Hello,

We supply spraying contractors and farm cooperatives, and we need a battery-powered multirotor drone for spraying crops. We would take 200 a year. Our customers work small and terraced fields where a tractor can't go.

It must carry 30 litres (30 kg) of liquid and spray at least 8 L/min over a 6 m swath from 2 m above the crop. It has to take the 110 degree flat fan tips in bayonet caps that our customers stock. With a full tank it should hover for 0.13 hours, just under eight minutes, on one charge. Our chargers are for 48 V packs. One person in gloves must be able to change the batteries without tools.

In flight it may be up to 3.2 m across, because the terraces are narrow. For the road it has to fold, without tools, to fit a truck bed 1.4 m wide under a cover 0.8 m high. Two people lift it, so it may weigh at most 45 kg with batteries in and the tank empty.

If one motor stops with the tank full, the drone must still come down under control. It should hold its height over the crop, notice obstacles ahead, give the pilot a forward view and be easy to see at dusk.

It will live in pesticide mist, dust and mud at 5 to 40 °C, and is hosed down every evening. Liquid must not reach the electronics, and nothing that touches the spray may swell or corrode within a season.

We can pay about 6,500 euros each, with one set of batteries. How and where you have it made is up to you.

Regards,
Purchasing, field equipment

# The design

**Seventy kilograms in the air**

The mass budget is 36 kg with batteries. Plain aluminium throughout may bring that to about 40 kg, still inside the 45 kg limit, so I size the drives for 70 kg with the liquid. That is 687 N of lift. Carbon tube and sheet would be lighter, but the limit doesn't need them and the price argues against them. Arms and plates are therefore aluminium.

**Eight rotors, because one may stop**

Six rotors would be cheaper. If one stops, keeping lift, tilt and yaw in balance puts 687 / 4 = 172 N on each of four others, before any reserve for steering. With eight, the load can be shared as 100 N on the opposite rotor, about 122 N on each of four, and 51 N on the last two. I expect 157 N from each drive at full speed, so eight can cope where six of the same drives can't.

The rotors stand on a 2,100 mm circle, 804 mm apart. Propellers of 762 mm leave 42 mm between tips and make the drone 2,862 mm across.

**Four stems that fork**

Eight straight arms hinged at the body would each be about 790 mm long to the rotor. Each hinge would then carry 157 N × 0.79 m = 124 N·m, against 79 N·m for a hinge further out. Instead, four fixed stems run out on the diagonals and each forks into two short branches, which fold at the fork. The two branches on each side nest one before the other. With the blades laid back, the folded drone is about 1.25 m square.

Each stem is 40 mm square tube with a 2 mm wall. At full thrust its socket's mouth sees 2 × 157 N × 0.708 m = 222 N·m, or 64 MPa, and about 72 MPa if the first bolt hole carries the same moment. The branches are 35 × 1.5 mm tube. At the pin hole near the hinge, 157 N × 0.412 m gives about 60 MPa nominal. Both are 6061-T6.

**A hinge with the wires inside**

A 6 mm pin stands 10 mm off the branch's axis, which leaves a way of 22 × 12 mm beside it for the leads and their plugs. The leads have 40 mm of slack, and folding draws out 31 mm. Open, two end faces butt together. A sleeve with an M42 × 2 thread pulls them tight and bridges the joint as a tube. The full moment there is 157 N × 0.502 m = 79 N·m; if the sleeve took it alone, it would see about 25 MPa. An O-ring is there to keep the sleeve from shaking loose; its grip has to be proven under vibration. Disc springs give an estimated 5 N·m of friction, so a folded branch stays where it is put while the drone stands. Whether it also does on a braking truck has to be worked out; if not, the branches need a strap.

**Direct drive**

Laden hover asks 86 N from each rotor, at about 3,200 rpm and 3.1 N·m. A bought frameless 8125 outrunner gives 3.75 N·m continuously and 5.5 N·m at peak, so it needs no gearbox. With one rotor stopped, the hardest-worked motors need about 4.4 N·m, which is for landing only. Two sealed 6000 bearings carry the 10 mm shaft.

The blades fold on 10 mm posts. At 4,260 rpm each pulls 0.07 kg × 0.15 m × (446 rad/s)² = 2.1 kN. The post is held at both ends, by the hub below and a strap above. The blades are moulded in glass-filled nylon: 1,600 of each hand a year pay for the tools.

**Batteries in the flanks, liquid between them**

Hover draws about 9.2 kW, or 192 A at 48 V. Two 16 Ah packs hold 2 × 48 × 16 = 1,536 Wh. Placed at the tail, 10 kg of packs 0.3 m behind the centre would give 29 N·m for the rotors to fight. One in each flank balances the other. They hang on ribs of aluminium profile, plug downwards into sockets, and are freed by two thumb levers each. The grooves sit off the pack's middle, so a pack turned round doesn't go in.

The tank lies under the frame, around the packs. Its shelf rests on rails clamped to the landing legs, and its funnel leads to a central outlet. A channel in its top parts the liquid's surface, which hinders slosh. At 200 a year I rotomould it in polyethylene, since a blow mould would cost too much for that number. Screws go into inserts in blind bosses and never pierce the wetted wall. The inserts' distance varies as the moulding shrinks, so the cross rails, radar brackets and pump feet have slots.

**Nozzles under the rotors**

A single boom as wide as the outer nozzles would be 1.9 m long and need its own folding. I hang a short crossbar under each motor instead, with two nozzles 304 mm apart, where the rotor's wash drives the spray down. Each bar turns a quarter turn between spraying and stowed stops. A disc spring holds it with about 0.9 N·m, or 6 N at a nozzle. Two 5 L/min diaphragm pumps feed sixteen size 015 tips, 9.5 L/min in all. Hoses run outside the arms: 12 mm from the tank, 8 mm along the arms and 6 mm to the nozzles.

**Frame, legs and dry electronics**

Two plates of 2 mm 7075 stand 48 mm apart and clamp the stem sockets between them. Folded walls close the sides against spray, and a rubber coaming rings the top hatch. The 15 mm grommets in the bottom plate and the 7 mm ones in the end walls are mostly open and need sealing plugs, which aren't in the model yet. The distribution board inside is to be varnished, the motor controllers are potted, and each controller's tray has two drains. The tank's O-rings and cap gasket are FKM; the cap's vent valve is silicone and has to be proven in the spray.

Without fuses, a chafed motor lead could take the 2 × 16 Ah × 15C = 480 A that both packs give, which would heat its 3.3 mm² of copper to 200 °C in about a second. Each motor outlet therefore has an 80 A fuse, soldered to the distribution board. Full thrust asks 470 A / 8 = 59 A of it.

The skids are 22 × 1.5 mm tube, bent twice, with a 700 mm track. Two radars, a camera with lamps, a satellite antenna and green lamps at the branch ends are bought or simple additions.

**Processes for two hundred a year**

Sheet is laser cut and folded, which needs no special tools. Stem sockets, battery guides and pods start as profile, so most of their shape comes with the bar. Hinge and motor parts are turned and milled. The canopy is vacuum formed. Injection moulds are kept for pieces used four times or more in each drone.

**Assembly and service**

Sockets, guides, board and walls go on the bottom plate, then the top plate closes it. Skids, tank, rails and pumps follow. The rail joints are still wet with glue when the tank is bolted, so the tank sets their distance. At each hinge the sleeve goes on before the branch is bonded and pinned, because it may not pass the pin. The distribution board's leads plug in through the hatch before the deck covers it. Propellers and batteries come last. A bent stem comes out with four bolts once the canopy, the deck, its leads and its hoses are off.

**Check against the brief**

- 30 litres: met on paper; I estimate 31.9 litres to the brim.
- 8 L/min: met on paper, 9.5 L/min; to be measured at the nozzles.
- 6 m swath: to be tested in the rotors' wash.
- Flat fan tips in bayonet caps: met.
- 0.13 h laden hover: 1,536 Wh × 0.8 / 9,200 W = 0.13 h; to be tested.
- 48 V packs, changed without tools: met; use with gloves to be tested.
- 3.2 m in flight: met, 2.86 m.
- Folded 1.4 m wide and 0.8 m high: met, about 1.25 m and 0.70 m.
- 45 kg: met on paper, 36 kg budgeted and about 40 kg estimated in plain aluminium; to be weighed.
- One motor stopped: enough thrust on paper; control to be tested.
- Height hold, obstacle warning, forward view, lamps: equipment fitted, function to be tested.
- Spray, washing and heat: to be tested, with the grommets sealed.
- No swelling or corrosion within a season: missed as drawn. The nylon parts take up water, and the circlips, springs, hinge bushes and motor bearings are of steel that rusts; they need a plastic that takes up less, and stainless steel.
- 6,500 euros: not costed; parts, moulds and assembly have to be priced before release. Aluminium in place of carbon, the rotomoulded tank, and profile and laser-cut parts serve it.

Weak spots, of which I accept the legs' and the fuses' only once their tests are passed, and the outlet's only once it has a guard: I estimate that the legs yield at about 0.8 m/s of sink with a full tank, so laden landings must stay under 0.5 m/s. The flight controller has to be set to hold the end of each descent to that by the terrain radar, also with a motor stopped; this costs a few seconds of flight and has to be tested before the first laden flight. If it can't hold that, the legs need a thicker wall. The outlet fitting clears the ground by only 51 mm, and no guard against stones is drawn. About 50 ml stays round the outlet's inner end. The only isolation is to switch off or pull both packs. Before release it has to be tested that a motor outlet's fuse breaks the short-circuit current of both packs, and that it blows before a chafed lead can catch fire, also where the lead draws less than in a full short. The stiffness of a hand-tightened hinge has to be proven.

design.py (build123d, millimetres) builds the pieces and their assembly, and ends with product, the parts list, where each made piece names the folder of its shop programs. Its other words: bodies: what moves as one, the first standing still; joins: how the copies of a body hold; joints: a tree, each at 0 in the pose drawn; stops: copies that meet at the end of a range; couples: gears, screws, belts and cables; cables: drawn only; order: each copy with the way it comes from, and how far; show: about six seconds of the product at work; carries: the load of its use; yearly: how many are made in a year; spec: the ratings, loads, sizes and flows of such a product; drives: what moves each axis; tools: tool points with their payload; balances: it walks, flies, swims or balances. Part 1 of 4:

FILE: design.py
"""Eight-rotor crop spraying drone, 30 litres. +X is the nose, +Y the left side."""
import functools
import math
from typing import NamedTuple

from build123d import *


# ---------------------------------------------------------------- layout
ARM_Z = 568  # arm axes above the floor
MOTOR_CIRCLE = 2100
FORK_AT = MOTOR_CIRCLE / 2 * math.sin(math.radians(22.5))  # x and y of a fork: the branches run along X and Y
FORK_R = FORK_AT * math.sqrt(2)
REACH = MOTOR_CIRCLE / 2 * math.cos(math.radians(22.5)) - FORK_AT  # fork centre to rotor axis
PROP_ANGLES = (-15, 41, 60, 41, 89, 85, 27, -12)  # arms counted anticlockwise from the left front one
BOOM_ANGLES = (98, 176, 22.5, 67.5, 112.5, 135, 22.5, 67.5)
QUADRANTS = ((1, 1), (-1, 1), (-1, -1), (1, -1))
PITCH = {3: 0.5, 4: 0.7, 5: 0.8, 6: 1}
CLEAR = {3: 3.4, 4: 4.5, 5: 5.5}
LEAD, BREAK = 0.5, 0.3  # lead-in chamfers and broken edges
GLUE_GAP, CORD = 0.15, 2  # a side in bonded seats; the O-rings' section

# ---------------------------------------------------------------- centre frame
PLATE_T = 2
FRAME_GAP = 48
FLOOR_Z, DECK_Z = ARM_Z - FRAME_GAP / 2, ARM_Z + FRAME_GAP / 2  # inner faces of the plates
BELLY_Z, TOP_Z = FLOOR_Z - PLATE_T, DECK_Z + PLATE_T  # their outer faces
BAY_X, BAY_Y, BAY_CORNER, FLANK_Y = 100, 119, 10, 188  # battery bay in each flank
PLATE_NOSE = ((234, 118), (212, 142), (209, 164), (164, 209))
PLATE_EAR = ((156, 226), (112, 226), (108, FLANK_Y))  # carries the mast and the aerials
HATCH = (160, 126, 20)  # opening in the top plate: length, width, corner radius
COAMING_H, COAMING_T, COAMING_LIP = 8, 1.5, 3  # rubber edging that keeps water on the plate out of the hatch
WALL_T, WALL_BEND, TAB, TAB_PLAY = 1.5, 1.5, 14, 0.3
BAY_WALL = ((111, 143), (93, 116))  # centre line, one half; it ends at a stem's socket
END_WALL, END_TONGUE = ((191, 157), (226, 122)), 9  # centre line, one half; a tongue reaches in between the socket's flanges
BAY_TAB_X, END_TAB_Y = 62, 80
CAMERA_LEAD_HOLE, GROMMET_LIP = 10, 2
GROMMET_PLAY = 0.1  # the plates' grommets take holes of +0.2 / -0
SPACER_D, SPACER_THREAD = 8, 14
STAYS = ((48, 106), (120, 36))  # spacers that keep the top plate from buckling at full thrust
STEM, STEM_WALL, STEM_R, STEM_L = 40, 2, 4, 345
SOCKET_L, SOCKET_W, SOCKET_WEB, SOCKET_FLANGE, SOCKET_PLAY = 82, 64, 47, 9, 0.3
SOCKET_SCREWS_X, SOCKET_SCREW_Y, ROOT_BOLTS = (10, 72), 27.5, (24, 58)  # from the stem's inner end
GUIDE_RIB_Y, GUIDE_RIB_W, GUIDE_RIB_X = 164, 8, 91  # inboard of the pack's middle, so that a pack turned round meets the frame
GUIDE_SECTION = ((112, GUIDE_RIB_Y - GUIDE_RIB_W / 2), (140, FLANK_Y), (BAY_X, FLANK_Y))
GUIDE_SCREW, GUIDE_KEY_SCREW, GUIDE_HOLE, GUIDE_VOID = (122, 176), (106, 165), 4.2, (111, 179, 11)  # two screws in close holes at each end
BOARD, BOARD_CORNER, BOARD_T, BOARD_POST, BOARD_HOLE = 140, 36, 2, 6, (60, 22)  # distribution board
BOARD_Z = FLOOR_Z + BOARD_POST  # its underside
PLUG_PITCH, PLUG_R, SIGNAL_R = 23, 63, 50  # motor plugs stand upright in pairs under the hatch's corners, their signal plugs behind them
TERMINAL, TERMINAL_H, HEADER_Y, OUTLET_X = (15, 56), 14, -20, 30  # battery terminals, signal header, the power module's outlet
TERMINAL_PINS, TERMINAL_PITCH, TERMINAL_HOLE = 6, 2.54, 1.475  # a terminal is pressed into 6 x 6 plated holes
FUSE, FUSE_R = (16, 8, 6), 34  # a fuse for each motor plug, inboard of the signal plugs
DECK, DECK_T, DAMPER_AT, DAMPER_H = (204, 96), 1.5, (90, 36), 12  # flight controller deck
MODULE_X, DROP_HOLE = 168, (196, 0, 20)  # modules on the top plate; leads leave through both plates

# ---------------------------------------------------------------- fork and folding joint; x runs along the branch from the fork's centre
FORK_H, FORK_NECK, FORK_BOSS_D, FORK_FACE, FORK_BORE_D, FORK_BORE_FLOOR = 44, 43, 42, 40, 32, 18
FORK_SPIGOT, FORK_SPIGOT_L, FORK_BOLTS, FORK_WAY_D, FORK_SIDE_WAY_D, FORK_FILLET = 35.7, 50, (56, 82), 28, 24, 8.5
STEM_START = FORK_R - FORK_NECK - STEM_L
SEAT_PRESS, SHAFT_PRESS = 0.06, 0.03
FOLD, BUTT, PIN_Y, KNUCKLE_R, KNUCKLE_FILLET = 100, 66, -10, 6.5, 4.2
KNUCKLE_ROOM = KNUCKLE_R * math.tan(math.radians(FOLD / 2))  # the knuckles meet the floors of their recesses at FOLD
SHIM_T, BUSH_D, BUSH_L, EAR_Z, EAR_SLOT_Y = 0.5, 8, 10, 6.6, 4  # the seat's ears stand EAR_Z above and below the axis
TONGUE_Z = (SHIM_T - EAR_Z, SHIM_T - EAR_Z + BUSH_L)  # the head's tongue lies on a shim on the lower ear
# Disc springs to DIN 2093: outside, bore, sheet, free height, and how far they are pressed.
HINGE_SPRING, HINGE_SPRINGS = (12.5, 6.2, 0.7, 1, 0.22), 3  # nested, they press the tongue with 2 kN; its friction of 5 N m holds a folded branch
BOOM_SPRING = (20, 10.2, 0.5, 1.15, 0.45)  # 250 N on the post's head: 0.9 N m, or 6 N at a nozzle
PIN_D, PIN_HEAD_D, PIN_PLAY, PIN_Z, PIN_SLOT = 6, 8, 0.03, (-14.5, 13.5), (1.5, 2)  # M6 in the lower ear, set with threadlocker
HINGE_D, HINGE_BORE_D, HINGE_WAY, HINGE_WAY_Y, HINGE_WAY_EDGE = 39.6, 27, (22, 12), 7.5, 0.8  # the leads' way lets an XT60 plug through
SEAT_PILOT_L, SEAT_PIN_X, SEAT_BORE_END, DOWEL_D, KEY_PIN_L, SEAT_PIN_L, KEYWAY = 4, 35, 47, 4, 6, 8, (4.05, 1.3)
LOCK_D, LOCK_PITCH, LOCK_END, RELIEF_D, RELIEF_L = 42, 2, 54, 42.4, 4  # M42 x 2 on the seat
COLLAR_END, CONE_END, TAIL_END, HEAD_END, HEAD_PIN_X, HEAD_BORE_END = 80, 84, 134, 172, 156, 78  # the sleeve pulls on the cone behind the head's collar
CATCH_X, CATCH_RING, CATCH_GROOVE_D, CATCH_GROOVE_W = 92, 31, 31.8, 2.7  # O-ring 31 x 2, squeezed 15 %: the sleeve can't shake loose on it
SLEEVE_D, SLEEVE_START, SLEEVE_END, SLEEVE_BAND, SLEEVE_TRAVEL, SLEEVE_PLAY = 47, 42, 100, 24, 40, 0.2
TUBE_D, TUBE_WALL, TUBE_L = 35, 1.5, 475
TUBE_END, TUBE_BORE = TAIL_END + TUBE_L, TUBE_D - 2 * TUBE_WALL
MOUTH_L, MOUTH_ANGLE = 2, 15  # lead-in for the lens's O-ring to ISO 3601-2, its edges rounded
WRAP_T, WRAP_FROM, WRAP_TO, STEM_WRAP_FROM, CUFF_L = 3, 146, 458, 268, 50
CLIP_W, CLIP_T, HOSE_DROP, STEM_TEE, STEM_TEE_R = 5, 1.2, 25, (22, 28, 16), 462
CLIPS_X = (SLEEVE_END + SLEEVE_TRAVEL + CLIP_W / 2, 462)  # the inner clip stops the sleeve
STEM_TEE_DROP = STEM / 2 + WRAP_T + CLIP_T + STEM_TEE[2] / 2

# ---------------------------------------------------------------- pod; origin on the rotor axis, in the middle of the tube
RING_D, RING_BORE, RING_X, SLIT = 42, 35.1, (-42, 24), 2
LUG_W, LUG_Z, PINCH_X, PINCH_Z, KEY_X = 30, -30, (-35, 17), -24, (-12, 12)
POD_FLOOR, POD_TOP, TRAY_FLOOR, TRAY_D, TRAY_W, TRAY_X = 18, 37, 21, 52, 38, -72
POD_PLAN = ((40, 20), (27, 33), (-27, 33), (-36, 28, 6), (-70, 28), (-76, 22))  # one half
POD_LEAD_X, POD_LEAD_D, LEAD_SLEEVE_L, BASE_SCREW = -24, 20, 9, (15, 26)
DRAIN_D, DRAIN_Y = 4.5, 22  # rain and wash water leave the tray on both sides of the controller
HOOD_FRONT, HOOD_H, HOOD_WALL, HOOD_SCREW, HOOD_BOSS_D = -46, 12, 2, (-60, 23.5), 7
HOOD_BLEND = HOOD_WALL / 2  # inside corners
ESC_X, ESC_W, ESC_H = (-70, 8), 34, 12
LENS_SPIGOT_D, LENS_SPIGOT_L, LENS_RIM_D, LENS_RIM_T, LENS_D, LENS_H, LENS_WALL = 31.4, 13, 41, 3, 35, 14, 3
LENS_GROOVE_D, LENS_GROOVE_W, LENS_GROOVE_Z = 28.8, 2.6, -7  # O-ring 28 x 2, squeezed 20 %
LAMP_D, LAMP_T = 30, 1.6
DRAFT = 1

# ---------------------------------------------------------------- motor 8125 and propeller, in the pod's heights
MOTOR_D, BELL_Z, BELL_TOP, BELL_EDGE, BELL_SPIGOT_D, BELL_SPIGOT_Z, BELL_WEB_Z = 88, 74.5, 81, 4, 85.94, 72, 75
BELL_RECESS_D, VENTS, VENT_R, VENT_W, VENT_ARC = 82.5, 6, 31, 11, 26
BASE_D, BASE_RIM_Z, BASE_PAD_D, BASE_PAD_Z, BASE_PILOT_Z = 80, 40, 70, 43, 35.5
PHASE_R, PHASE_TURNS, PHASE_HOLE, PHASE_SLEEVE = 23, (-24, 0, 24), 7, 5  # a sleeved hole for each 12 AWG phase lead
TOWER_D, TOWER_STEP_D, TOWER_TOP, TOWER_LIP_D = 34, 38, 72.5, 23
STATOR_D, STATOR_Z, STATOR_H, WINDING, SLOTS, POLES, AIR_GAP = 81, 46.5, 25, 2.5, 36, 42, 0.5
BEARING_BORE, BEARING_D, BEARING_W, BEARING_RACE_D, BEARINGS_Z = 10, 26, 8, 15.1, (39, 63)  # 6000-2RS C3
SHAFT_SEAT_D, SHAFT_HEAD_D, SHAFT_HEAD_H, SHAFT_END = 12, 16, 3, 36
CIRCLIP_GROOVE_D, CIRCLIP_GROOVE_W, CIRCLIP_T = 9.6, 1.1, 1  # DIN 471 10 x 1
BORE_CLIP_GROOVE_D, BORE_CLIP_GROOVE_W, BORE_CLIP_T = 27.2, 1.3, 1.2  # DIN 472 26 x 1.2, under the lower bearing
HUB_PCD, HUB_D, HUB_T, PIVOT_R, PIVOT_D, STRAP_T, STRAP_W, STRAP_THREAD = 31, 42, 6, 31, 10, 3, 22, 13
# A blade pulls 2 kN at full speed. Its eye is bushed: 12 MPa across it, about 40 MPa at the hole's edge.
PROP_D, ROOT_R, ROOT_T, ROOT_L, WASHER_T, BLADE_EDGE = 762, 16, 11, 18, 2, 1
BLADE_BUSH, BLADE_BUSH_PLAY = (PIVOT_D, 13, 10), 0.1  # bore, outside, length
ROOT_WALL, ROOT_SKIN, ROOT_FRONT, ROOT_GROOVE_END, ROOT_POCKET_END = 3.7, 3, 2, 64, 70  # root and neck are cored out from below
BLADE_SPRING = (10, 12.6, 0.2, 0.8)  # wave washer: bore, outside, sheet, working height
BLADE_Z = BELL_TOP + HUB_T + BLADE_SPRING[3] + SHIM_T  # spring and shim lie under a blade, the washer that takes its lift over it
STRAP_Z = BLADE_Z + ROOT_T + WASHER_T
BLADE_ROWS = (  # from the pivot: leading edge, trailing edge, twist, thickness, thickness at the edges, rise
    (ROOT_L, ROOT_R, -ROOT_R, 0, ROOT_T, ROOT_T, 0), (45, 16, -18, 9, 8, 4.5, 1.5), (75, 21, -27, 18, 4.7, 1.5, 2.5),
    (105, 24, -37, 20, 4.4, BLADE_EDGE, 3), (160, 22, -32, 17, 4.2, BLADE_EDGE, 3), (225, 18, -24, 13.5, 3.6, BLADE_EDGE, 3),
    (290, 13, -16, 11, 2.8, BLADE_EDGE, 3), (332, 9, -11, 10, 2.2, BLADE_EDGE, 3), (PROP_D / 2 - PIVOT_R, 4, -6, 9, 1.7, BLADE_EDGE, 3))
HUB_SCREW = HUB_PCD / 2 / math.sqrt(2)
BLADE_SWING = 180 - math.degrees(  # a blade's neck meets the head of a hub screw
    math.asin((ROOT_R + 3.5) / math.hypot(PIVOT_R - HUB_SCREW, HUB_SCREW)) + math.atan2(HUB_SCREW, PIVOT_R - HUB_SCREW))

# ---------------------------------------------------------------- spray boom, in the pod's heights
BOOM_X, BOOM_PLATE, BOOM_PLATE_T, BOOM_SCREW = -9, (44, 30), 8, (18, 10)
POST_D, POST_BORE, POST_HEAD_D, POST_HEAD_T, POST_END, POST_PIN_Z = 18, 13, 22, 5, -128, -117
POST_PLAY, POST_PILOT_D, POST_PILOT_H = 0.1, 10, 2  # the pilot centres the spring
BOOM_SWING, STOP_PIN, STOP_REACH, STOP_ROOM, STOP_CORNER = 90, (3, 12), 15, 17, 2.1  # a pin in the post's head swings in a sector of the pod
BAR_HALF, BAR_W, BAR_H, BAR_Z, BAR_DROOP, BAR_WALL, BAR_EDGE = 152, 15, 13, -141, 16, 2.5, 3.5
BAR_SOCKET_D, BAR_SOCKET_TOP, BAR_BOSS_D, BAR_SPARE, BAR_RIBS, NOZZLE_THREAD = 24, -106, 17, 95, (30, 60, 124), 10
BAR_RIB, BAR_LIP, BAR_SPARE_D, BAR_SPARE_H, BAR_SPARE_LIP, BAR_BLEND, BAR_STEP = 2, 2, 19, 14.5, 5, 1.2, 0.2
NOZZLE_Z = BAR_Z - BAR_DROOP - BAR_LIP
NOZZLE_L, NOZZLE_CAP_L, BOOM_TEE, TEE_TIE_Z, TEE_TIE_W = 36, 27, (-19, 0, -118), -110.5, 2.5
# A reducer hangs a little to the side that its boom's tee swings to. The hose between them is 70 long and bows; it spans 65 with the boom stowed
REDUCER_AT, REDUCER_WAY, HOSE_BOW = (-56, -10, -38), (1, -0.5, -0.4), (12, -9, 8)

# ---------------------------------------------------------------- landing gear
LEG_D, LEG_WALL, TRACK, LEG_LEAN, LEG_RAKE, LEG_BEND_R, SKID_L = 22, 1.5, 700, 25, 30, 90, 724
PAD_D, PAD_BORE, PAD_L, PAD_X = 32, 21.5, 140, 260
LEG_SOCKET_W, LEG_SOCKET_L, LEG_SOCKET_FLOOR, LEG_BOLT, LEG_FLANGE_T = 29, 56, 14, 38, 5
LEG_SCREWS, LEG_EAR_W, LEG_EAR_SPAN, LEG_BARREL_R, LEG_BARREL_L = ((-26, 0), (8, 20), (8, -20)), 14, 52, 10, 26
RAIL_D, RAIL_WALL, RAIL_Z, RAIL_SHORT, CROSS_RAIL_X, CRUSH_TUBE_D = 16, 1.5, 302, 24, 228, 6
RAIL_SLOT_W = CRUSH_TUBE_D + 0.1
CLAMP_WALL, CLAMP_L, CLAMP_ARM, CLAMP_GAP, CLAMP_BOSS_D, CLAMP_EAR_H, CLAMP_BOSS_H, CLAMP_PILOT = 3, 52, 50, 1, 8.5, 6.5, 11, 2.7
CLAMP_SPOTS = ((16, -20), (16, 12), (-16, -20), (-22.5, 28), (-35.5, 5.5))  # screws, across and along the leg
TEE_L, TEE_ARM, TEE_FLOOR = 34, 34, 10
TEE_BLEND = CLAMP_WALL / 2  # at the arm's root and round its socket's floor
LOOP = Plane((0, -TRACK / 2, PAD_D / 2), (1, 0, 0), (0, -math.cos(math.radians(LEG_LEAN)), math.sin(math.radians(LEG_LEAN))))  # the right skid
LEG_WAY = Vector(-math.sin(math.radians(LEG_RAKE)), math.cos(math.radians(LEG_RAKE)))  # up the front leg, in the loop's plane
LEG_FOOT = Vector(SKID_L / 2 + LEG_BEND_R * LEG_WAY.Y, LEG_BEND_R * (1 - LEG_WAY.X))  # where its straight begins


def leg_point(z):
    """The front leg's centre at height z, in the loop's plane."""
    return LEG_FOOT + LEG_WAY * (((z - PAD_D / 2) / math.cos(math.radians(LEG_LEAN)) - LEG_FOOT.Y) / LEG_WAY.Y)


LEG_L = (leg_point(BELLY_Z) - LEG_FOOT).length - LEG_SOCKET_FLOOR
LEG_TOP = LOOP.from_local_coords(leg_point(BELLY_Z))
LEG_DOWN = (LOOP.from_local_coords(LEG_FOOT) - LEG_TOP).normalized()
LEG_SPLAY = math.degrees(math.acos(-LEG_DOWN.Z))
LEG_HEADING = math.degrees(math.atan2(-LEG_DOWN.Y, LEG_DOWN.X))
RAIL_Y = -LOOP.from_local_coords(leg_point(RAIL_Z)).Y
SIDE_RAIL_L = 2 * round(leg_point(RAIL_Z).X - RAIL_SHORT)
CROSS_RAIL_L = math.floor(2 * (RAIL_Y - TEE_FLOOR) - TEE_BLEND)

# ---------------------------------------------------------------- tank
TANK_WALL, SHELF_Z = 3, RAIL_Z + RAIL_D / 2
TANK_ROWS = (  # height, half length, half width, corner cut, corner radius, edge radius
    (77, 42, 42, 22, 26, 12), (108, 50, 50, 26, 28, 20), (280, 196, 196, 74, 40, 24), (SHELF_Z, 204, 200, 74, 40, 7),
    (SHELF_Z, 244, 230, 92, 40, 9), (388, 244, 230, 92, 40, 30), (480, 222, 140, 50, 40, 20))
SNOUT_ROWS, SNOUT_W, SNOUT_R = ((335, 236), (440, 340), (470, 340)), 108, 44  # height and front of the filler's bulge
POCKET_Z, POCKET_R, TANK_BLEND = 370, 10, 8
# A channel in the top, open to the rear, brings the tank to 30 litres and some air, and parts the liquid's surface
CHANNEL_X, CHANNEL_W, CHANNEL_Z, CHANNEL_R, CHANNEL_FALL, CHANNEL_DRAFT = 170, 160, 350, 20, 1, 2
FLUTE_R, FLUTE_DEPTH = 40, 12  # an upright flute in each corner
FILLER_X, FILLER_HOLE, FILLER_BORE, FILLER_FLANGE_D, FILLER_THREAD, FILLER_PITCH, FILLER_H, FLANGE_T = 288, 68, 62, 84, 76, 3, 22, 3
FILLER_Z = SNOUT_ROWS[-1][0]
CAP_D, CAP_H, CAP_TOP_T, CAP_FLUTES, CAP_FLUTE_D, CAP_FLUTE_DEPTH, GASKET_T, GASKET_SQUEEZE, VENT_D = 88, 22, 4, 12, 16, 1.5, 2, 0.4, 6
AIR_HOLES, AIR_HOLE_D, AIR_HOLE_R = 4, 3, 7  # under the skirt of the umbrella valve inside the cap
PORT_HOLE, PORT_FLANGE_D, PORT_FLANGE_T, PORT_L, PORT_THREAD, PORT_PITCH, PORT_STUD_L = 24, 32, 4, 18, 16, 1.5, 17  # M16 x 1.5
PORT_SEAL_D, PORT_SEAL_H = 21.2, 1.5  # recess for an O-ring 16 x 2, squeezed 25 %
# M4 inserts are heat-set in blind bosses, so no screw pierces the wetted wall. Each bears about 1 kN, against 80 N in flight
TANK_BOLT_Y, INSERT_D, INSERT_L, INSERT_HOLE_L = 45, 6, 8, 10
INSERT_COVER, INSERT_FOOT = 2.7, 2
# The inserts' pitch strays by 1.5 as the tank shrinks. Rails, brackets and the pumps' feet have slots that way, under large washers
INSERT_FLOAT, TANK_SLOT_W, PUMP_SLOT_W = 1, 4.3, 4.8  # a bolt may lie 1 to each side; widths to ISO 273 fine and coarse
TANK_WASHER = (4.3, 12, 1)  # ISO 7093 M4: bore, outside, sheet
PUMP_Z, PUMP_SCREW, PUMP_FOOT_T, PUMP_PORT, LEVEL_Z = 236, (32, 22), 4, (46, -44, 32), 150
RADAR, RADAR_X, RADAR_Z, RADAR_SCREW_Y = (20, 58, 54), 252, 315, 15
TERRAIN_X = -264  # a second radar looks down from under the rear rail
METER_X, METER_Y = 28, -171

# ---------------------------------------------------------------- canopy, batteries, aerials
HEM_Z, RIM_Z, APRON_X, APRON_Y, CANOPY_WALL, CANOPY_DRAFT = 546, 597, 200, 146, 1.6, 4  # only nose and tail hang down over the frame
CANOPY_PLAN, SHOULDER_R = ((254, 54, 300), (244, 136, 40), (166, 190, 40)), 20  # a quarter of the outline at the hem, with corner radii
NOTCH_PLAN, NOTCH_EDGE = ((BAY_X, 240, 0), (BAY_X, 114, 28), (60, 114, 22), (39, 87, 8)), 8  # round a battery and its plug
ROOF_Y = (215, 180, 146, 114, 88, 64, 36, 0)
ROOF_ROWS = (  # x, then the roof's height at each ROOF_Y: a spine between two brows
    (-290, 548, 566, 578, 585, 588, 589, 590, 591), (-220, 590, 610, 622, 627, 629, 630, 631, 632), (-150, 602, 626, 640, 645, 647, 651, 656, 658),
    (-75, 606, 630, 646, 653, 657, 666, 675, 678), (0, 606, 630, 648, 656, 661, 675, 688, 692), (75, 606, 630, 648, 657, 662, 679, 692, 696),
    (150, 604, 629, 649, 656, 656, 668, 684, 688), (220, 594, 620, 642, 644, 638, 638, 647, 651), (290, 566, 586, 602, 601, 596, 594, 596, 597))
CANOPY_SCREW_Z, BRACKET_W, BRACKET_FOOT = 606, 10, 15
CAMERA_Z, CAMERA, CAMERA_SCREW_Y = 567, (86, 36, 18), 26
PACK_W, PACK_T, PACK_Y, PACK_Z, PACK_TOP, PACK_CORNER, PACK_HEAD_Z = 190, 100, 122, 374, 650, 14, 598
PACK_SEAM, PACK_SEAM_W = ((BAY_X, 16), (74, 16), (54, 0)), 1.5  # one half: x, and height over the head's lowest edge
PACK_PLAY, GROOVE_FLARE = 0.5, (5, 3, 36)  # a groove's mouth opens so far to each side and in depth, over that length
LATCH_Z, LATCH_T, LATCH_W, LATCH_BITE, LATCH_TURN, LATCH_PAD = 450, 3.5, 7, 1.5, 1.5, (20, 12)
LATCH_SLOPE = 0.2  # the barb's back wedges under the guide and takes up the play
PLUG_Y, PLUG_BLOCK, PLUG_SCREW_X, PLUG_LEAD_SLOT, PLUG_SPIGOT_L = 102, (64, 22, 12), 26, (40, 12), 6
MAST_AT, MAST_D, MAST_FOOT_D, MAST_FOOT_H, MAST_SOCKET, GPS_Z, GPS_D = (124, -204), 6, 20, 26, 12, 672, 54
AERIAL_AT, AERIAL_HOLE, AERIAL_L = (-142, 214), 6.5, 125

UP, DOWN = Vector(0, 0, 1), Vector(0, 0, -1)
ON = (Align.CENTER, Align.CENTER, Align.MIN)
UNDER = (Align.CENTER, Align.CENTER, Align.MAX)


# ================================================================ modelling helpers
class Bore(NamedTuple):
    """A hole from its mouth. thread: the length tapped at d; fit: reamed or bored; lead: chamfer at the mouth."""
    at: tuple
    along: tuple
    d: float
    depth: float
    thread: float = 0
    pitch: float = 0
    fit: bool = False
    lead: float = 0

    @property
    def core(self):
        return round(self.d - self.pitch, 2)


def tapped(at, along, d, length, through=False, pitch=None):
    pitch = pitch or PITCH[d]
    return Bore(at, along, d, length if through else length + 3 * pitch, length, pitch)


def cut_holes(bores):
    """Takes the holes out of the part that is being built."""
    tools = []
    for b in bores:
        mouth = Plane(b.at, z_dir=b.along)
        tool = Solid.make_cylinder(b.core / 2, b.depth, mouth)
        if b.thread:
            tool = tool.fuse(Solid.make_cylinder(b.d / 2, b.thread, mouth))
        if b.lead:
            tool = tool.fuse(Solid.make_cone(b.d / 2 + b.lead, b.d / 2, b.lead, mouth))
        tools.append(tool)
    add(tools, mode=Mode.SUBTRACT)


def core_holes(points, d, high):
    """Moulded holes up from z = 0, drafted down to d at their far ends."""
    with Locations(*points):
        Cone(d / 2 + high * math.tan(math.radians(0.6 * DRAFT)), d / 2, high, align=ON, mode=Mode.SUBTRACT)


def outline(points, plane=Plane.XY, radius=0):
    """A closed outline; a third number rounds that corner, radius the others."""
    with BuildSketch(plane) as sketch:
        with BuildLine():
            Polyline(*[p[:2] for p in points], close=True)
        make_face()
        for p in points:
            if r := p[2] if len(p) > 2 else radius:
                fillet(sketch.vertices().sort_by_distance((*p[:2], 0))[0], r)
    return sketch.sketch


def about_x(half):
    """A half outline and its mirror image in the X axis."""
    return [*half, *[(p[0], -p[1], *p[2:]) for p in half[::-1]]]


def about_y(half):
    return [*half, *[(-p[0], *p[1:]) for p in half[::-1]]]


def four(x, y):
    return [(x * sx, y * sy) for sx, sy in QUADRANTS]


def turned(outside, inside=(), axis=Axis.Z):
    """Revolves a section given as (diameter, place along the axis) points, both lists rising."""
    inside = inside or [(0, outside[0][1]), (0, outside[-1][1])]
    points = [(d / 2, z) if axis == Axis.Z else (z, d / 2) for d, z in [*outside, *inside[::-1]]]
    revolve(outline(list(dict.fromkeys(points)), Plane.XZ), axis)


def strip(line, plane=Plane.XY):
    """The section of a bent sheet about its centre line."""
    with BuildSketch(plane) as sketch:
        with BuildLine():
            FilletPolyline(*line, radius=WALL_BEND + WALL_T / 2)
            offset(amount=WALL_T / 2, side=Side.BOTH, kind=Kind.INTERSECTION)
        make_face()
        for end, before in ((line[0], line[1]), (line[-1], line[-2])):
            way = Vector(end) - Vector(before)
            with Locations(Location(end, math.degrees(math.atan2(way.Y, way.X)))):
                Rectangle(2 * WALL_T, 2 * WALL_T, align=(Align.MIN, Align.CENTER), mode=Mode.SUBTRACT)
    return sketch.sketch


def level_edges(part, z):
    return [e for e in part.edges() if abs(e.bounding_box().min.Z - z) < 0.01 and abs(e.bounding_box().max.Z - z) < 0.01]


def spot(place, *xyz):
    return (place * Pos(*xyz)).position


def way(place, *xyz):
    return spot(place, *xyz) - place.position


def facing(at, direction):
    """A place whose Z axis points in that direction."""
    return Plane(at, z_dir=direction).location


# ================================================================ where the assemblies stand
STEMS = [Pos(0, 0, ARM_Z) * Rot(0, 0, 45 + 90 * k) for k in range(4)]
FORKS = [Pos(0, 0, ARM_Z) * Rot(0, 0, 90 * k) * Pos(FORK_AT, FORK_AT) for k in range(4)]
BRANCHES = [fork * Rot(0, 0, 90 * hand) for fork in FORKS for hand in (0, 1)]
HEADINGS = [90 * (k + hand) for k in range(4) for hand in (0, 1)]
HINGES = [branch * Rot(180 * (i % 2), 0, 0) for i, branch in enumerate(BRANCHES)]  # each folds away from its sister
PODS = [branch * Pos(REACH, 0, 0) for branch in BRANCHES]
ROTORS = [pod * Rot(0, 0, angle - heading) for pod, angle, heading in zip(PODS, PROP_ANGLES, HEADINGS)]
PIVOTS = [rotor * Rot(0, 0, turn) * Pos(PIVOT_R, 0, 0) for rotor in ROTORS for turn in (0, 180)]
BOOM_TURNS = [(angle - heading) % 180 - 90 for angle, heading in zip(BOOM_ANGLES, HEADINGS)]
HANDS = [1 - 2 * (i % 2) for i in range(8)]
BOOMS = [pod * Pos(BOOM_X, 0, 0) * Rot(0, 0, turn) for pod, turn in zip(PODS, BOOM_TURNS)]
NOZZLES = [boom * Rot(0, 0, turn) * Pos(0, BAR_HALF, NOZZLE_Z) for boom in BOOMS for turn in (0, 180)]
LAMPS = [branch * Pos(TUBE_END, 0, 0) * Rot(0, 90, 0) for branch in BRANCHES]
SIDES = [Rot(0, 0, 0), Rot(0, 0, 180)]
LOOPS = [side * LOOP.location for side in SIDES]
LEG_SOCKETS = [Pos(LEG_TOP.X * sx, -LEG_TOP.Y * sy, BELLY_Z) * Rot(0, 0, sy * (90 - sx * (90 - LEG_HEADING))) for sx, sy in QUADRANTS]
LEG_AXIS = Rot(0, 180 - LEG_SPLAY, 0)  # Z down the leg, in a socket's coordinates
LEG_CLAMPS = [loop * Rot(0, turn, 0) * Pos(leg_point(RAIL_Z)) * Rot(0, 0, LEG_RAKE) for loop in LOOPS for turn in (0, 180)]
ROOTS = [stem * Pos(STEM_START, 0, 0) for stem in STEMS]
SOCKET_SCREWS = [spot(root, x, y, 0) for root in ROOTS for x in SOCKET_SCREWS_X for y in (SOCKET_SCREW_Y, -SOCKET_SCREW_Y)]
ROOT_BOLT_SPOTS = [spot(root, x, 0, 0) for root in ROOTS for x in ROOT_BOLTS]
STAY_SPOTS = [Vector(p) for stay in STAYS for p in four(*stay)]
SPACER_SPOTS = [*[spot(socket, *screw, 0) for socket in LEG_SOCKETS for screw in LEG_SCREWS], *STAY_SPOTS]


def slope(z, turn):
    """A place on the tank's funnel at height z: Z out of the wall, Y up the slope. turn 0 is the right side."""
    (z0, _, y0, *_), (z1, _, y1, *_) = TANK_ROWS[1:3]
    y = y0 + (y1 - y0) * (z - z0) / (z1 - z0)
    return Rot(0, 0, turn) * Pos(0, -y, z) * Rot(180 - math.degrees(math.atan2(z1 - z0, y1 - y0)), 0, 0)


def canopy_wall(distance, z, turn):
    """A place on the canopy's drafted wall, Z out of it. turn 0 is the right side."""
    return Rot(0, 0, turn) * Pos(0, (z - HEM_Z) * math.tan(math.radians(CANOPY_DRAFT)) - distance, z) * Rot(90 - CANOPY_DRAFT, 0, 0)


PUMPS = [slope(PUMP_Z, turn) for turn in (0, 180)]
LEVEL = slope(LEVEL_Z, -90)
NOSE = canopy_wall(CANOPY_PLAN[0][0], CAMERA_Z, 90)
CANOPY_SCREWS = [canopy_wall(CANOPY_PLAN[2][1], CANOPY_SCREW_Z, turn) * Pos(x, 0, 0) for turn in (0, 180) for x in (GUIDE_SCREW[0], -GUIDE_SCREW[0])]
BRACKETS = [side * Pos(x, -GUIDE_SCREW[1], TOP_Z) for side in SIDES for x in (GUIDE_SCREW[0], -GUIDE_SCREW[0])]
TANK_BOLTS = four(CROSS_RAIL_X, TANK_BOLT_Y)
PHASE_SPOTS = [spot(Rot(0, 0, turn), PHASE_R, 0, 0) for turn in PHASE_TURNS]
PUMP_SCREWS = [pump * Pos(*p) for pump in PUMPS for p in four(*PUMP_SCREW)]


# ================================================================ centre frame
def plate_sketch(corner):
    """What both plates share: outline, screw holes and the slots for the walls' tabs."""
    quarter = [*PLATE_NOSE, *corner, (BAY_X, FLANK_Y), (BAY_X, BAY_Y + BAY_CORNER), (BAY_X - BAY_CORNER, BAY_Y)]
    with BuildSketch() as sketch:
        add(outline(about_x(about_y(quarter)), radius=3))
        with Locations(*[(p.X, p.Y) for p in SOCKET_SCREWS + SPACER_SPOTS]):
            Circle(CLEAR[4] / 2, mode=Mode.SUBTRACT)
        with Locations(*four(*GUIDE_SCREW), *four(*GUIDE_KEY_SCREW)):
            Circle(GUIDE_HOLE / 2, mode=Mode.SUBTRACT)
        with Locations(*[(p.X, p.Y) for p in ROOT_BOLT_SPOTS]):
            Circle(CLEAR[5] / 2, mode=Mode.SUBTRACT)
        with Locations(*four(BAY_TAB_X, BAY_WALL[-1][1])):
            Rectangle(TAB + TAB_PLAY, WALL_T + TAB_PLAY, mode=Mode.SUBTRACT)
        with Locations(*four(END_WALL[-1][0], END_TAB_Y)):
            Rectangle(WALL_T + TAB_PLAY, TAB + TAB_PLAY, mode=Mode.SUBTRACT)
        with Locations(DROP_HOLE[:2], (-DROP_HOLE[0], 0)):
            Circle((DROP_HOLE[2] + GROMMET_PLAY) / 2, mode=Mode.SUBTRACT)
    return sketch.sketch


def rim_edges(plate):
    return [e for face in plate.faces().filter_by(Plane.XY) for e in face.outer_wire().edges()]


def make_bottom_plate():
    with BuildPart() as plate:
        extrude(plate_sketch(PLATE_EAR), PLATE_T, dir=UP)
        chamfer(rim_edges(plate), BREAK)
        cut_holes([Bore((*p, 0), UP, CLEAR[3], PLATE_T) for p in four(*BOARD_HOLE)])
        cut_holes([Bore((*MAST_AT, 0), UP, CLEAR[4], PLATE_T)])
        cut_holes([Bore((AERIAL_AT[0], side * AERIAL_AT[1], 0), UP, AERIAL_HOLE, PLATE_T) for side in (1, -1)])
    return plate.part


def make_top_plate():
    with BuildPart() as plate:
        extrude(plate_sketch([GUIDE_SECTION[1]]), PLATE_T, dir=UP)
        chamfer(rim_edges(plate), BREAK)
        with BuildSketch():
            RectangleRounded(*HATCH)
            with Locations((0, PLUG_Y), (0, -PLUG_Y)):
                SlotOverall(*PLUG_LEAD_SLOT)
        extrude(amount=PLATE_T, mode=Mode.SUBTRACT)
        cut_holes([Bore((*p, 0), UP, CLEAR[3], PLATE_T) for p in four(*DAMPER_AT) + four(PLUG_SCREW_X, PLUG_Y)])
    return plate.part


def make_bay_wall():
    with BuildPart() as wall:
        extrude(strip(about_y(BAY_WALL)), FRAME_GAP / 2, both=True)
        with Locations(*[(x, BAY_WALL[-1][1]) for x in (BAY_TAB_X, -BAY_TAB_X)]):
            Box(TAB, WALL_T, FRAME_GAP + 2 * PLATE_T)
    return wall.part


TONGUE_H = FRAME_GAP - 2 * (SOCKET_FLANGE + TAB_PLAY)


def make_end_wall():
    with BuildPart() as wall:
        extrude(strip(about_x(END_WALL)), FRAME_GAP / 2, both=True)
        with Locations(*[Pos(END_WALL[0][0], side * END_WALL[0][1], z) * Rot(0, 0, 45) for side in (1, -1) for z in (FRAME_GAP / 2, -FRAME_GAP / 2)]):
            Box(2 * END_TONGUE, 2 * END_TONGUE, FRAME_GAP - TONGUE_H, mode=Mode.SUBTRACT)
        with Locations(*[(END_WALL[-1][0], y) for y in (END_TAB_Y, -END_TAB_Y)]):
            Box(WALL_T, TAB, FRAME_GAP + 2 * PLATE_T)
        cut_holes([Bore((END_WALL[-1][0] - WALL_T, 0, 0), (1, 0, 0), CAMERA_LEAD_HOLE, 2 * WALL_T)])
    return wall.part


SPACER_OUTSIDE = [(SPACER_D - 2 * LEAD, 0), (SPACER_D, LEAD), (SPACER_D, FRAME_GAP - LEAD), (SPACER_D - 2 * LEAD, FRAME_GAP)]
SPACER_HOLES = [tapped((0, 0, 0), UP, 4, SPACER_THREAD), tapped((0, 0, FRAME_GAP), DOWN, 4, SPACER_THREAD)]


def make_spacer():
    with BuildPart() as spacer:
        turned(SPACER_OUTSIDE)
        cut_holes(SPACER_HOLES)
    return spacer.part


SOCKET_HOLES = [
    *[tapped((x, y, side * FRAME_GAP / 2), (0, 0, -side), 4, SOCKET_FLANGE, through=True)
      for side in (1, -1) for x in SOCKET_SCREWS_X for y in (SOCKET_SCREW_Y, -SOCKET_SCREW_Y)],
    *[Bore((x, 0, FRAME_GAP / 2), DOWN, 5.1, FRAME_GAP) for x in ROOT_BOLTS]]


def socket_section():
    ledge = FRAME_GAP / 2 - SOCKET_FLANGE
    with BuildSketch(Plane.YZ) as section:
        add(outline(about_x(about_y([(SOCKET_WEB / 2, ledge), (SOCKET_W / 2, ledge), (SOCKET_W / 2, FRAME_GAP / 2)])), radius=0.8))
        RectangleRounded(STEM + SOCKET_PLAY, STEM + SOCKET_PLAY, STEM_R, mode=Mode.SUBTRACT)
    return section.sketch


def make_stem_socket():
    with BuildPart() as socket:
        extrude(socket_section(), SOCKET_L, dir=(1, 0, 0))
        cut_holes(SOCKET_HOLES)
    return socket.part


STEM_HOLES = [Bore((x, 0, STEM / 2), DOWN, 5.1, STEM) for x in (*ROOT_BOLTS, *[STEM_L + FORK_NECK - b for b in FORK_BOLTS])]


def make_stem():
    with BuildPart() as stem:
        with BuildSketch(Plane.YZ):
            RectangleRounded(STEM, STEM, STEM_R)
            RectangleRounded(STEM - 2 * STEM_WALL, STEM - 2 * STEM_WALL, STEM_R - STEM_WALL, mode=Mode.SUBTRACT)
        extrude(amount=STEM_L)
        cut_holes(STEM_HOLES)
    return stem.part


GUIDE_HOLES = [tapped((*p, side * FRAME_GAP / 2), (0, 0, -side), 4, SPACER_THREAD) for side in (1, -1) for p in (GUIDE_SCREW, GUIDE_KEY_SCREW)]


def guide_section():
    rib = [(x, GUIDE_RIB_Y + side * GUIDE_RIB_W / 2) for x, side in ((BAY_X, 1), (GUIDE_RIB_X, 1), (GUIDE_RIB_X, -1))]
    with BuildSketch() as section:
        add(outline([*GUIDE_SECTION, *rib], radius=1))
        with Locations(GUIDE_VOID[:2]):
            Circle(GUIDE_VOID[2] / 2, mode=Mode.SUBTRACT)
    return section.sketch


def make_battery_guide():  # its rib runs in a groove of the battery's case, which hangs on it
    with BuildPart() as guide:
        extrude(guide_section(), FRAME_GAP / 2, both=True)
        cut_holes(GUIDE_HOLES)
    return guide.part


def make_deck():
    with BuildPart() as deck:
        with BuildSketch():
            RectangleRounded(*DECK, 10)
            with Locations(*four(*DAMPER_AT)):
                Circle(CLEAR[3] / 2, mode=Mode.SUBTRACT)
            with Locations((-62, 0), (62, 0)):
                RectangleRounded(28, 56, 6, mode=Mode.SUBTRACT)
        extrude(amount=DECK_T)
    return deck.part


def make_distribution_board():
    with BuildPart() as board:
        with BuildSketch() as sketch:
            Rectangle(BOARD, BOARD)
            chamfer(sketch.vertices(), BOARD_CORNER)
            with Locations(*four(*BOARD_HOLE)):
                Circle(1.6, mode=Mode.SUBTRACT)
            with Locations(*four(*TERMINAL)), GridLocations(TERMINAL_PITCH, TERMINAL_PITCH, TERMINAL_PINS, TERMINAL_PINS):
                Circle(TERMINAL_HOLE / 2, mode=Mode.SUBTRACT)
        extrude(amount=BOARD_T)
    return board.part


# ================================================================ fork and folding joint
NECK = Plane((0, 0, 0), (0, 0, 1), (-1, -1, 0))  # Z down the stem, in the fork's coordinates
FORK_SEATS = [Bore(Vector(axis) * FORK_FACE, -Vector(axis), FORK_BORE_D, FORK_FACE - FORK_BORE_FLOOR, fit=True, lead=LEAD) for axis in ((1, 0, 0), (0, 1, 0))]
FORK_SIDE_WAYS = [Bore(Vector(axis) * FORK_BORE_FLOOR, -Vector(axis), FORK_SIDE_WAY_D, FORK_BORE_FLOOR) for axis in ((1, 0, 0), (0, 1, 0))]
FORK_WAY = Bore(NECK.z_dir * (FORK_NECK + FORK_SPIGOT_L), -NECK.z_dir, FORK_WAY_D, FORK_NECK + FORK_SPIGOT_L)
FORK_CROSS_HOLES = [
    *[Bore(NECK.z_dir * b + UP * FORK_SPIGOT / 2, DOWN, 5.1, FORK_SPIGOT) for b in FORK_BOLTS],
    *[Bore((*p, FORK_BOSS_D / 2), DOWN, DOWEL_D, FORK_BOSS_D, fit=True) for p in ((SEAT_PIN_X, 0), (0, SEAT_PIN_X))]]


def fork_sketch():
    """The body from above: a square with a face for each boss, and a neck on its diagonal."""
    half = FORK_H / 2
    waist = half * (math.sqrt(2) - 1)
    shoulder = NECK.from_local_coords((0, half, FORK_NECK))
    near, far = sorted((shoulder.X, shoulder.Y), reverse=True)
    return outline([(half, half), (-half, half), (-half, waist, FORK_FILLET), (far, near), (near, far), (waist, -half, FORK_FILLET), (half, -half)])


def spigot_sketch():
    with BuildSketch(NECK.offset(FORK_NECK)) as section:
        RectangleRounded(FORK_SPIGOT, FORK_SPIGOT, STEM_R - 1)
    return section.sketch


def make_fork():
    with BuildPart() as fork:
        extrude(fork_sketch(), FORK_H / 2, both=True)
        with Locations(Plane.YZ, Plane.ZX):
            Cylinder(FORK_BOSS_D / 2, FORK_FACE, align=ON)
        extrude(spigot_sketch(), FORK_SPIGOT_L)
        chamfer(fork.faces().sort_by(Axis((0, 0, 0), NECK.z_dir))[-1].edges(), 2 * LEAD)
        for holes in (FORK_SEATS, FORK_SIDE_WAYS[:1], FORK_SIDE_WAYS[1:], [FORK_WAY], FORK_CROSS_HOLES):
            cut_holes(holes)
    return fork.part


def knuckle_sketch(side):
    """A hinge half from above: its butt face, its knuckle and the flat on the folding side. side -1 is the seat."""
    flat, far = PIN_Y - KNUCKLE_R, HEAD_END + 1 if side > 0 else 0
    step = (COLLAR_END if side > 0 else LOCK_END, flat, KNUCKLE_FILLET)
    shoulder = [step, (step[0], -30), (far, -30)]
    with BuildSketch() as sketch:
        add(outline([(far, 30), (BUTT, 30), (BUTT, flat), *shoulder]))
        with Locations((BUTT, PIN_Y)):
            Circle(KNUCKLE_R)
        fillet(sketch.vertices().sort_by_distance((BUTT, PIN_Y + KNUCKLE_R, 0))[0], KNUCKLE_FILLET)
    return sketch.sketch


def way_sketch(x):
    with BuildSketch(Plane.YZ.offset(x)) as section:
        with Locations((HINGE_WAY_Y, 0)):
            SlotOverall(*HINGE_WAY, rotation=90)
    return section.sketch


def cut_way(end):
    """The leads' way from the butt face into the bore, chamfered at its mouth."""
    side = math.copysign(1, end - BUTT)
    extrude(way_sketch(BUTT), abs(end - BUTT), dir=(side, 0, 0), mode=Mode.SUBTRACT)
    loft([way_sketch(BUTT + side * HINGE_WAY_EDGE), offset(way_sketch(BUTT), HINGE_WAY_EDGE, mode=Mode.PRIVATE)], ruled=True, mode=Mode.SUBTRACT)


SEAT_START, LOCK_LEAD = FORK_BORE_FLOOR + LEAD, (LOCK_D - HINGE_D) / 2
SEAT_PILOT_D, SEAT_WAY_END, HEAD_WAY_END = FORK_BORE_D - 0.1, SEAT_BORE_END - 1, HEAD_BORE_END + 1
SEAT_OUTSIDE = [
    (SEAT_PILOT_D - 2 * LEAD, SEAT_START), (SEAT_PILOT_D, SEAT_START + LEAD), (SEAT_PILOT_D, SEAT_START + SEAT_PILOT_L),
    (FORK_BORE_D + SEAT_PRESS, SEAT_START + SEAT_PILOT_L + LEAD), (FORK_BORE_D + SEAT_PRESS, FORK_FACE), (HINGE_D, FORK_FACE), (LOCK_D, FORK_FACE + LOCK_LEAD),
    (LOCK_D, LOCK_END - LOCK_LEAD), (HINGE_D, LOCK_END), (HINGE_D, BUTT + KNUCKLE_R + LEAD)]
SEAT_HOLES = [
    Bore((SEAT_START, 0, 0), (1, 0, 0), HINGE_BORE_D, SEAT_BORE_END - SEAT_START),
    Bore((BUTT, PIN_Y, HINGE_D / 2), DOWN, PIN_HEAD_D, HINGE_D / 2 - EAR_Z, fit=True),
    Bore((BUTT, PIN_Y, -HINGE_D / 2), UP, PIN_D + LEAD, HINGE_D / 2 + PIN_Z[0]),
    tapped((BUTT, PIN_Y, PIN_Z[0]), UP, PIN_D, -PIN_Z[0] - EAR_Z, through=True),
    Bore((SEAT_PIN_X, 0, -HINGE_D / 2), UP, DOWEL_D + 0.2, (HINGE_D - HINGE_BORE_D) / 2 + 1)]
KEYWAY_Z = FORK_BORE_D / 2 - KEYWAY[1]


def tongue_slot():
    with BuildSketch(Plane.YZ.offset(BUTT - KNUCKLE_ROOM)) as slot:
        with Locations((EAR_SLOT_Y - HINGE_D / 2, 0)):
            SlotCenterToCenter(HINGE_D, 2 * EAR_Z)
    return slot.sketch


def keyway_sketch():  # it finds the fork's key pin while the seat still turns on its pilot
    with BuildSketch(Plane.XY.offset(KEYWAY_Z)) as keyway:
        with Locations((SEAT_START, 0)):
            SlotCenterToCenter(2 * (SEAT_PIN_X + LEAD - SEAT_START), KEYWAY[0])
    return keyway.sketch


def make_hinge_seat():
    with BuildPart() as seat:
        turned(SEAT_OUTSIDE, axis=Axis.X)
        extrude(knuckle_sketch(-1), HINGE_D, both=True, mode=Mode.INTERSECT)
        extrude(tongue_slot(), HINGE_D, mode=Mode.SUBTRACT)
        extrude(keyway_sketch(), 2 * KEYWAY[1], mode=Mode.SUBTRACT)
        cut_way(SEAT_WAY_END)
        for hole in SEAT_HOLES:
            cut_holes([hole])
    return seat.part


HEAD_SPIGOT_D = TUBE_D - 2 * (TUBE_WALL + GLUE_GAP)
HEAD_OUTSIDE = [
    (HINGE_D, BUTT - KNUCKLE_R - LEAD), (HINGE_D, COLLAR_END), (TUBE_D, CONE_END), (TUBE_D, TAIL_END), (HEAD_SPIGOT_D, TAIL_END), (HEAD_SPIGOT_D, HEAD_END - 1),
    (HEAD_SPIGOT_D - 2, HEAD_END)]

HEAD_HOLES = [
    Bore((HEAD_END, 0, 0), (-1, 0, 0), HINGE_BORE_D, HEAD_END - HEAD_BORE_END),
    Bore((BUTT, PIN_Y, TONGUE_Z[1]), DOWN, BUSH_D, BUSH_L, fit=True, lead=BREAK),
    Bore((HEAD_PIN_X, 0, HINGE_D / 2), DOWN, DOWEL_D, HINGE_D, fit=True)]
EAR_RECESS = [(BUTT + KNUCKLE_ROOM, 0.3, KNUCKLE_FILLET), (FORK_FACE, 0.3), (FORK_FACE, -30), (BUTT + KNUCKLE_ROOM, -30)]  # room for the seat's ears


def make_hinge_head():
    with BuildPart() as head:
        turned(HEAD_OUTSIDE, axis=Axis.X)
        extrude(knuckle_sketch(1), HINGE_D, both=True, mode=Mode.INTERSECT)
        for z, side in zip(TONGUE_Z, (-1, 1)):
            extrude(outline(EAR_RECESS, Plane.XY.offset(z)), HINGE_D, dir=(0, 0, side), mode=Mode.SUBTRACT)
        with BuildSketch(Plane.YZ.offset(CATCH_X)):
            Circle(HINGE_D / 2)
            Circle(CATCH_GROOVE_D / 2, mode=Mode.SUBTRACT)
        extrude(amount=CATCH_GROOVE_W / 2, both=True, mode=Mode.SUBTRACT)
        cut_way(HEAD_WAY_END)
        for hole in HEAD_HOLES:
            cut_holes([hole])
    return head.part


PIN_SHOULDER = TONGUE_Z[1] + (HINGE_SPRINGS - 1) * HINGE_SPRING[2] + HINGE_SPRING[3] - HINGE_SPRING[4]
PIN_OUTSIDE = [
    (PIN_D - 1.5, PIN_Z[0]), (PIN_D - PIN_PLAY, PIN_Z[0] + 0.7), (PIN_D - PIN_PLAY, PIN_SHOULDER), (PIN_HEAD_D - PIN_PLAY, PIN_SHOULDER),
    (PIN_HEAD_D - PIN_PLAY, PIN_Z[1] - LEAD), (PIN_HEAD_D - 2 * LEAD, PIN_Z[1])]


def make_hinge_pin():  # its head runs in the upper ear and presses the springs on the tongue
    with BuildPart() as pin:
        turned(PIN_OUTSIDE)
        with Locations((0, 0, PIN_Z[1])):
            Box(2 * PIN_HEAD_D, *PIN_SLOT, align=UNDER, mode=Mode.SUBTRACT)
    return pin.part


def on_cone(d):
    """The point of that diameter on the cone behind the head's collar."""
    return d, CONE_END - (CONE_END - COLLAR_END) * (d - TUBE_D) / (HINGE_D - TUBE_D)


SLEEVE_BORE = LOCK_D - 1.08 * LOCK_PITCH  # the thread's core runs on over the knuckle
SLEEVE_OUTSIDE = [
    (SLEEVE_D - 1, SLEEVE_START), (SLEEVE_D, SLEEVE_START + LEAD), (SLEEVE_D, SLEEVE_START + SLEEVE_BAND), (SLEEVE_D - 2.5, SLEEVE_START + SLEEVE_BAND + 1),
    (SLEEVE_D - 2.5, SLEEVE_END - 1), (SLEEVE_D - 4.5, SLEEVE_END)]
SLEEVE_INSIDE = [
    (LOCK_D + 2 * LEAD, SLEEVE_START), (LOCK_D, SLEEVE_START + LEAD), (LOCK_D, LOCK_END), (RELIEF_D, LOCK_END), (RELIEF_D, LOCK_END + RELIEF_L),
    (SLEEVE_BORE, LOCK_END + RELIEF_L), on_cone(SLEEVE_BORE), on_cone(TUBE_D + SLEEVE_PLAY), (TUBE_D + SLEEVE_PLAY, SLEEVE_END)]


def make_lock_sleeve():  # a union nut: screwed on the seat, it draws the butt faces together, and bridges the knuckle
    with BuildPart() as sleeve:
        turned(SLEEVE_OUTSIDE, SLEEVE_INSIDE, Axis.X)
    return sleeve.part


TUBE_MOUTH = [(TUBE_BORE, TUBE_END - MOUTH_L), (TUBE_BORE + 2 * MOUTH_L * math.tan(math.radians(MOUTH_ANGLE)), TUBE_END)]
TUBE_HOLES = [
    Bore((HEAD_PIN_X, 0, TUBE_D / 2), DOWN, DOWEL_D + 0.1, TUBE_D),  # the pin is tight in the head only, and goes in while the glue is wet
    Bore((REACH + POD_LEAD_X, 0, TUBE_D / 2), DOWN, POD_LEAD_D, 6),
    *[Bore((REACH + x, TUBE_D / 2, 0), (0, -1, 0), 3.2, TUBE_D) for x in KEY_X]]


def make_branch():
    with BuildPart() as tube:
        turned([(TUBE_D, TAIL_END), (TUBE_D, TUBE_END)], [(TUBE_BORE, TAIL_END), *TUBE_MOUTH], Axis.X)
        cut_holes(TUBE_HOLES)
    return tube.part


# ================================================================ pod
POD_X = (POD_PLAN[-1][0], POD_PLAN[0][0])
KEY_FLAT = RING_D / 2 - 0.5
POST_SEAT = Bore((BOOM_X, 0, LUG_Z), UP, POST_HEAD_D + 0.8, POST_HEAD_T + BOOM_SPRING[3] - BOOM_SPRING[4])
PILOT_SEAT = Bore((BOOM_X, 0, LUG_Z + POST_SEAT.depth), UP, POST_PILOT_D + 1, POST_PILOT_H)
POD_TOP_HOLES = [
    *[Bore((*p, POD_TOP), DOWN, CLEAR[4], POD_TOP - POD_FLOOR) for p in four(*BASE_SCREW)],
    *[tapped((HOOD_SCREW[0], side * HOOD_SCREW[1], POD_TOP), DOWN, 3, 8) for side in (1, -1)],
    Bore((POD_LEAD_X, 0, TRAY_FLOOR), DOWN, POD_LEAD_D, 8)]
POD_DRAINS = [Bore((0, side * DRAIN_Y, TRAY_FLOOR), DOWN, DRAIN_D, TRAY_FLOOR - POD_FLOOR) for side in (1, -1)]
POD_BOTTOM_HOLES = [tapped((BOOM_X + x, y, LUG_Z), UP, 3, 8) for x, y in four(*BOOM_SCREW)]
POD_SIDE_HOLES = [
    *[Bore((x, LUG_W / 2, PINCH_Z), (0, -1, 0), CLEAR[4], LUG_W / 2) for x in PINCH_X],
    *[tapped((x, -LUG_W / 2, PINCH_Z), (0, 1, 0), 4, LUG_W / 2, through=True) for x in PINCH_X],
    *[tapped((x, side * KEY_FLAT, 0), (0, -side, 0), 3, 5, through=True) for side in (1, -1) for x in KEY_X]]


def pod_section(bore=RING_BORE):
    """The extruded section: the tray's block on a ring with a lug."""
    with BuildSketch(Plane.YZ) as section:
        Circle(RING_D / 2)
        with Locations((0, POD_FLOOR)):
            Rectangle(2 * POD_PLAN[1][1], POD_TOP - POD_FLOOR, align=(Align.CENTER, Align.MIN))
        Rectangle(LUG_W, -LUG_Z, align=(Align.CENTER, Align.MAX))
        fillet([v for v in section.vertices() if abs(math.hypot(v.X, v.Y) - RING_D / 2) < 0.01 and abs(v.Y) > 1], 2)
        for side in (1, -1):  # flats under the key screws' heads
            with Locations((side * (KEY_FLAT + 1), 0)):
                Rectangle(2, RING_D / 2, mode=Mode.SUBTRACT)
        Circle(bore / 2, mode=Mode.SUBTRACT)
    return section.sketch


def pod_plan():
    return outline(about_x(POD_PLAN), radius=4)


def tray_sketch():  # the controller's tray
    with BuildSketch(Plane.XY.offset(TRAY_FLOOR)) as tray:
        Circle(TRAY_D / 2)
        with Locations((TRAY_X / 2, 0)):
            RectangleRounded(-TRAY_X, TRAY_W, 5.5)
    return tray.sketch


def stop_sketch():  # the sector whose sides stop the boom's pin
    half = math.radians(BOOM_SWING / 2)
    apex = -STOP_PIN[0] / 2 / math.sin(half)
    with BuildSketch(Plane((BOOM_X, 0, LUG_Z))) as sector:
        add(outline([(apex, 0), *about_x([(apex + 2 * STOP_ROOM, -2 * STOP_ROOM * math.tan(half))])]))
        Circle(STOP_ROOM, mode=Mode.INTERSECT)
        fillet(sector.vertices().filter_by(lambda v: abs(v.Y) > 1 or v.X < 0), STOP_CORNER)
    return sector.sketch


def make_pod():
    with BuildPart() as pod:
        extrude(pod_section(), POD_X[1] - POD_X[0], both=True)
        extrude(pod_plan(), 2 * POD_TOP, both=True, mode=Mode.INTERSECT)
        for x, align in zip(RING_X, (Align.MAX, Align.MIN)):  # the ring is shorter than the tray
            with Locations((x, 0, POD_FLOOR)):
                Box(60, 80, 60, align=(align, Align.CENTER, Align.MAX), mode=Mode.SUBTRACT)
        extrude(tray_sketch(), POD_TOP, mode=Mode.SUBTRACT)
        Box(-2 * POD_X[0], SLIT, -LUG_Z, align=UNDER, mode=Mode.SUBTRACT)
        extrude(stop_sketch(), POST_SEAT.depth, dir=UP, mode=Mode.SUBTRACT)
        cut_holes([*POD_TOP_HOLES, *POD_DRAINS, *POD_BOTTOM_HOLES, *POD_SIDE_HOLES, POST_SEAT, PILOT_SEAT])
    return pod.part


def hood_sketch(inset):
    with BuildSketch() as sketch:
        add(outline(about_x([(HOOD_FRONT, POD_PLAN[3][1]), *POD_PLAN[4:]]), radius=4))
        if inset:
            offset(amount=-inset)
    return sketch.sketch


def make_pod_hood():  # covers the controller's capacitors
    with BuildPart() as hood:
        extrude(hood_sketch(0), HOOD_H, dir=UP, taper=2 * DRAFT)
        fillet(hood.faces().sort_by(Axis.Z)[-1].edges(), 2.5)
        with BuildSketch() as lip:  # closes the tray up to the motor's base
            with Locations((HOOD_FRONT - HOOD_WALL, 0)):
                Rectangle(16, TRAY_W + 6, align=(Align.MIN, Align.CENTER))
            Circle(BASE_D / 2 + 0.3, mode=Mode.SUBTRACT)
        extrude(amount=HOOD_WALL)
        fillet(min(level_edges(hood, HOOD_WALL), key=lambda e: e.center().X), HOOD_BLEND)
        with BuildSketch() as room:
            add(hood_sketch(HOOD_WALL))
            with Locations(*[(HOOD_SCREW[0], side * (HOOD_SCREW[1] + 2)) for side in (1, -1)]):
                SlotCenterToCenter(4, HOOD_BOSS_D, rotation=90, mode=Mode.SUBTRACT)
            fillet([v for v in room.vertices() if abs(v.X - HOOD_SCREW[0]) < HOOD_BOSS_D and abs(v.Y) > HOOD_SCREW[1] + 1], 1.5 * HOOD_BLEND)
        extrude(amount=HOOD_H - HOOD_WALL, taper=2 * DRAFT, mode=Mode.SUBTRACT)
        fillet(level_edges(hood, HOOD_H - HOOD_WALL), HOOD_BLEND)
        core_holes(about_x([HOOD_SCREW]), CLEAR[3], HOOD_H)
    return hood.part


def lens_body():  # Z points out of the tube's end
    lean, inner = math.tan(math.radians(DRAFT)), LENS_SPIGOT_D / 2 - LENS_WALL
    with BuildPart() as lens:
        revolve(outline([
            (0, LENS_H), (LENS_D / 2 - 2, LENS_H - 2, 5), (LENS_D / 2, LENS_RIM_T), (LENS_RIM_D / 2 - LENS_RIM_T * lean, LENS_RIM_T, 0.8), (LENS_RIM_D / 2, 0),
            (LENS_SPIGOT_D / 2, 0), (LENS_SPIGOT_D / 2 - LENS_SPIGOT_L * lean, -LENS_SPIGOT_L), (inner + LENS_SPIGOT_L * lean, -LENS_SPIGOT_L),
            (inner - LENS_H * lean, LENS_H - 2 - LENS_WALL, 2.5), (0, LENS_H - LENS_WALL)], Plane.XZ), Axis.Z)
        with BuildSketch():  # the tab by which it is pulled out
            with Locations((LENS_RIM_D / 2, 0)):
                RectangleRounded(18, 16, 4)
            Circle(LENS_D / 2 + 1, mode=Mode.SUBTRACT)
        extrude(amount=HOOD_WALL)
    return lens.part
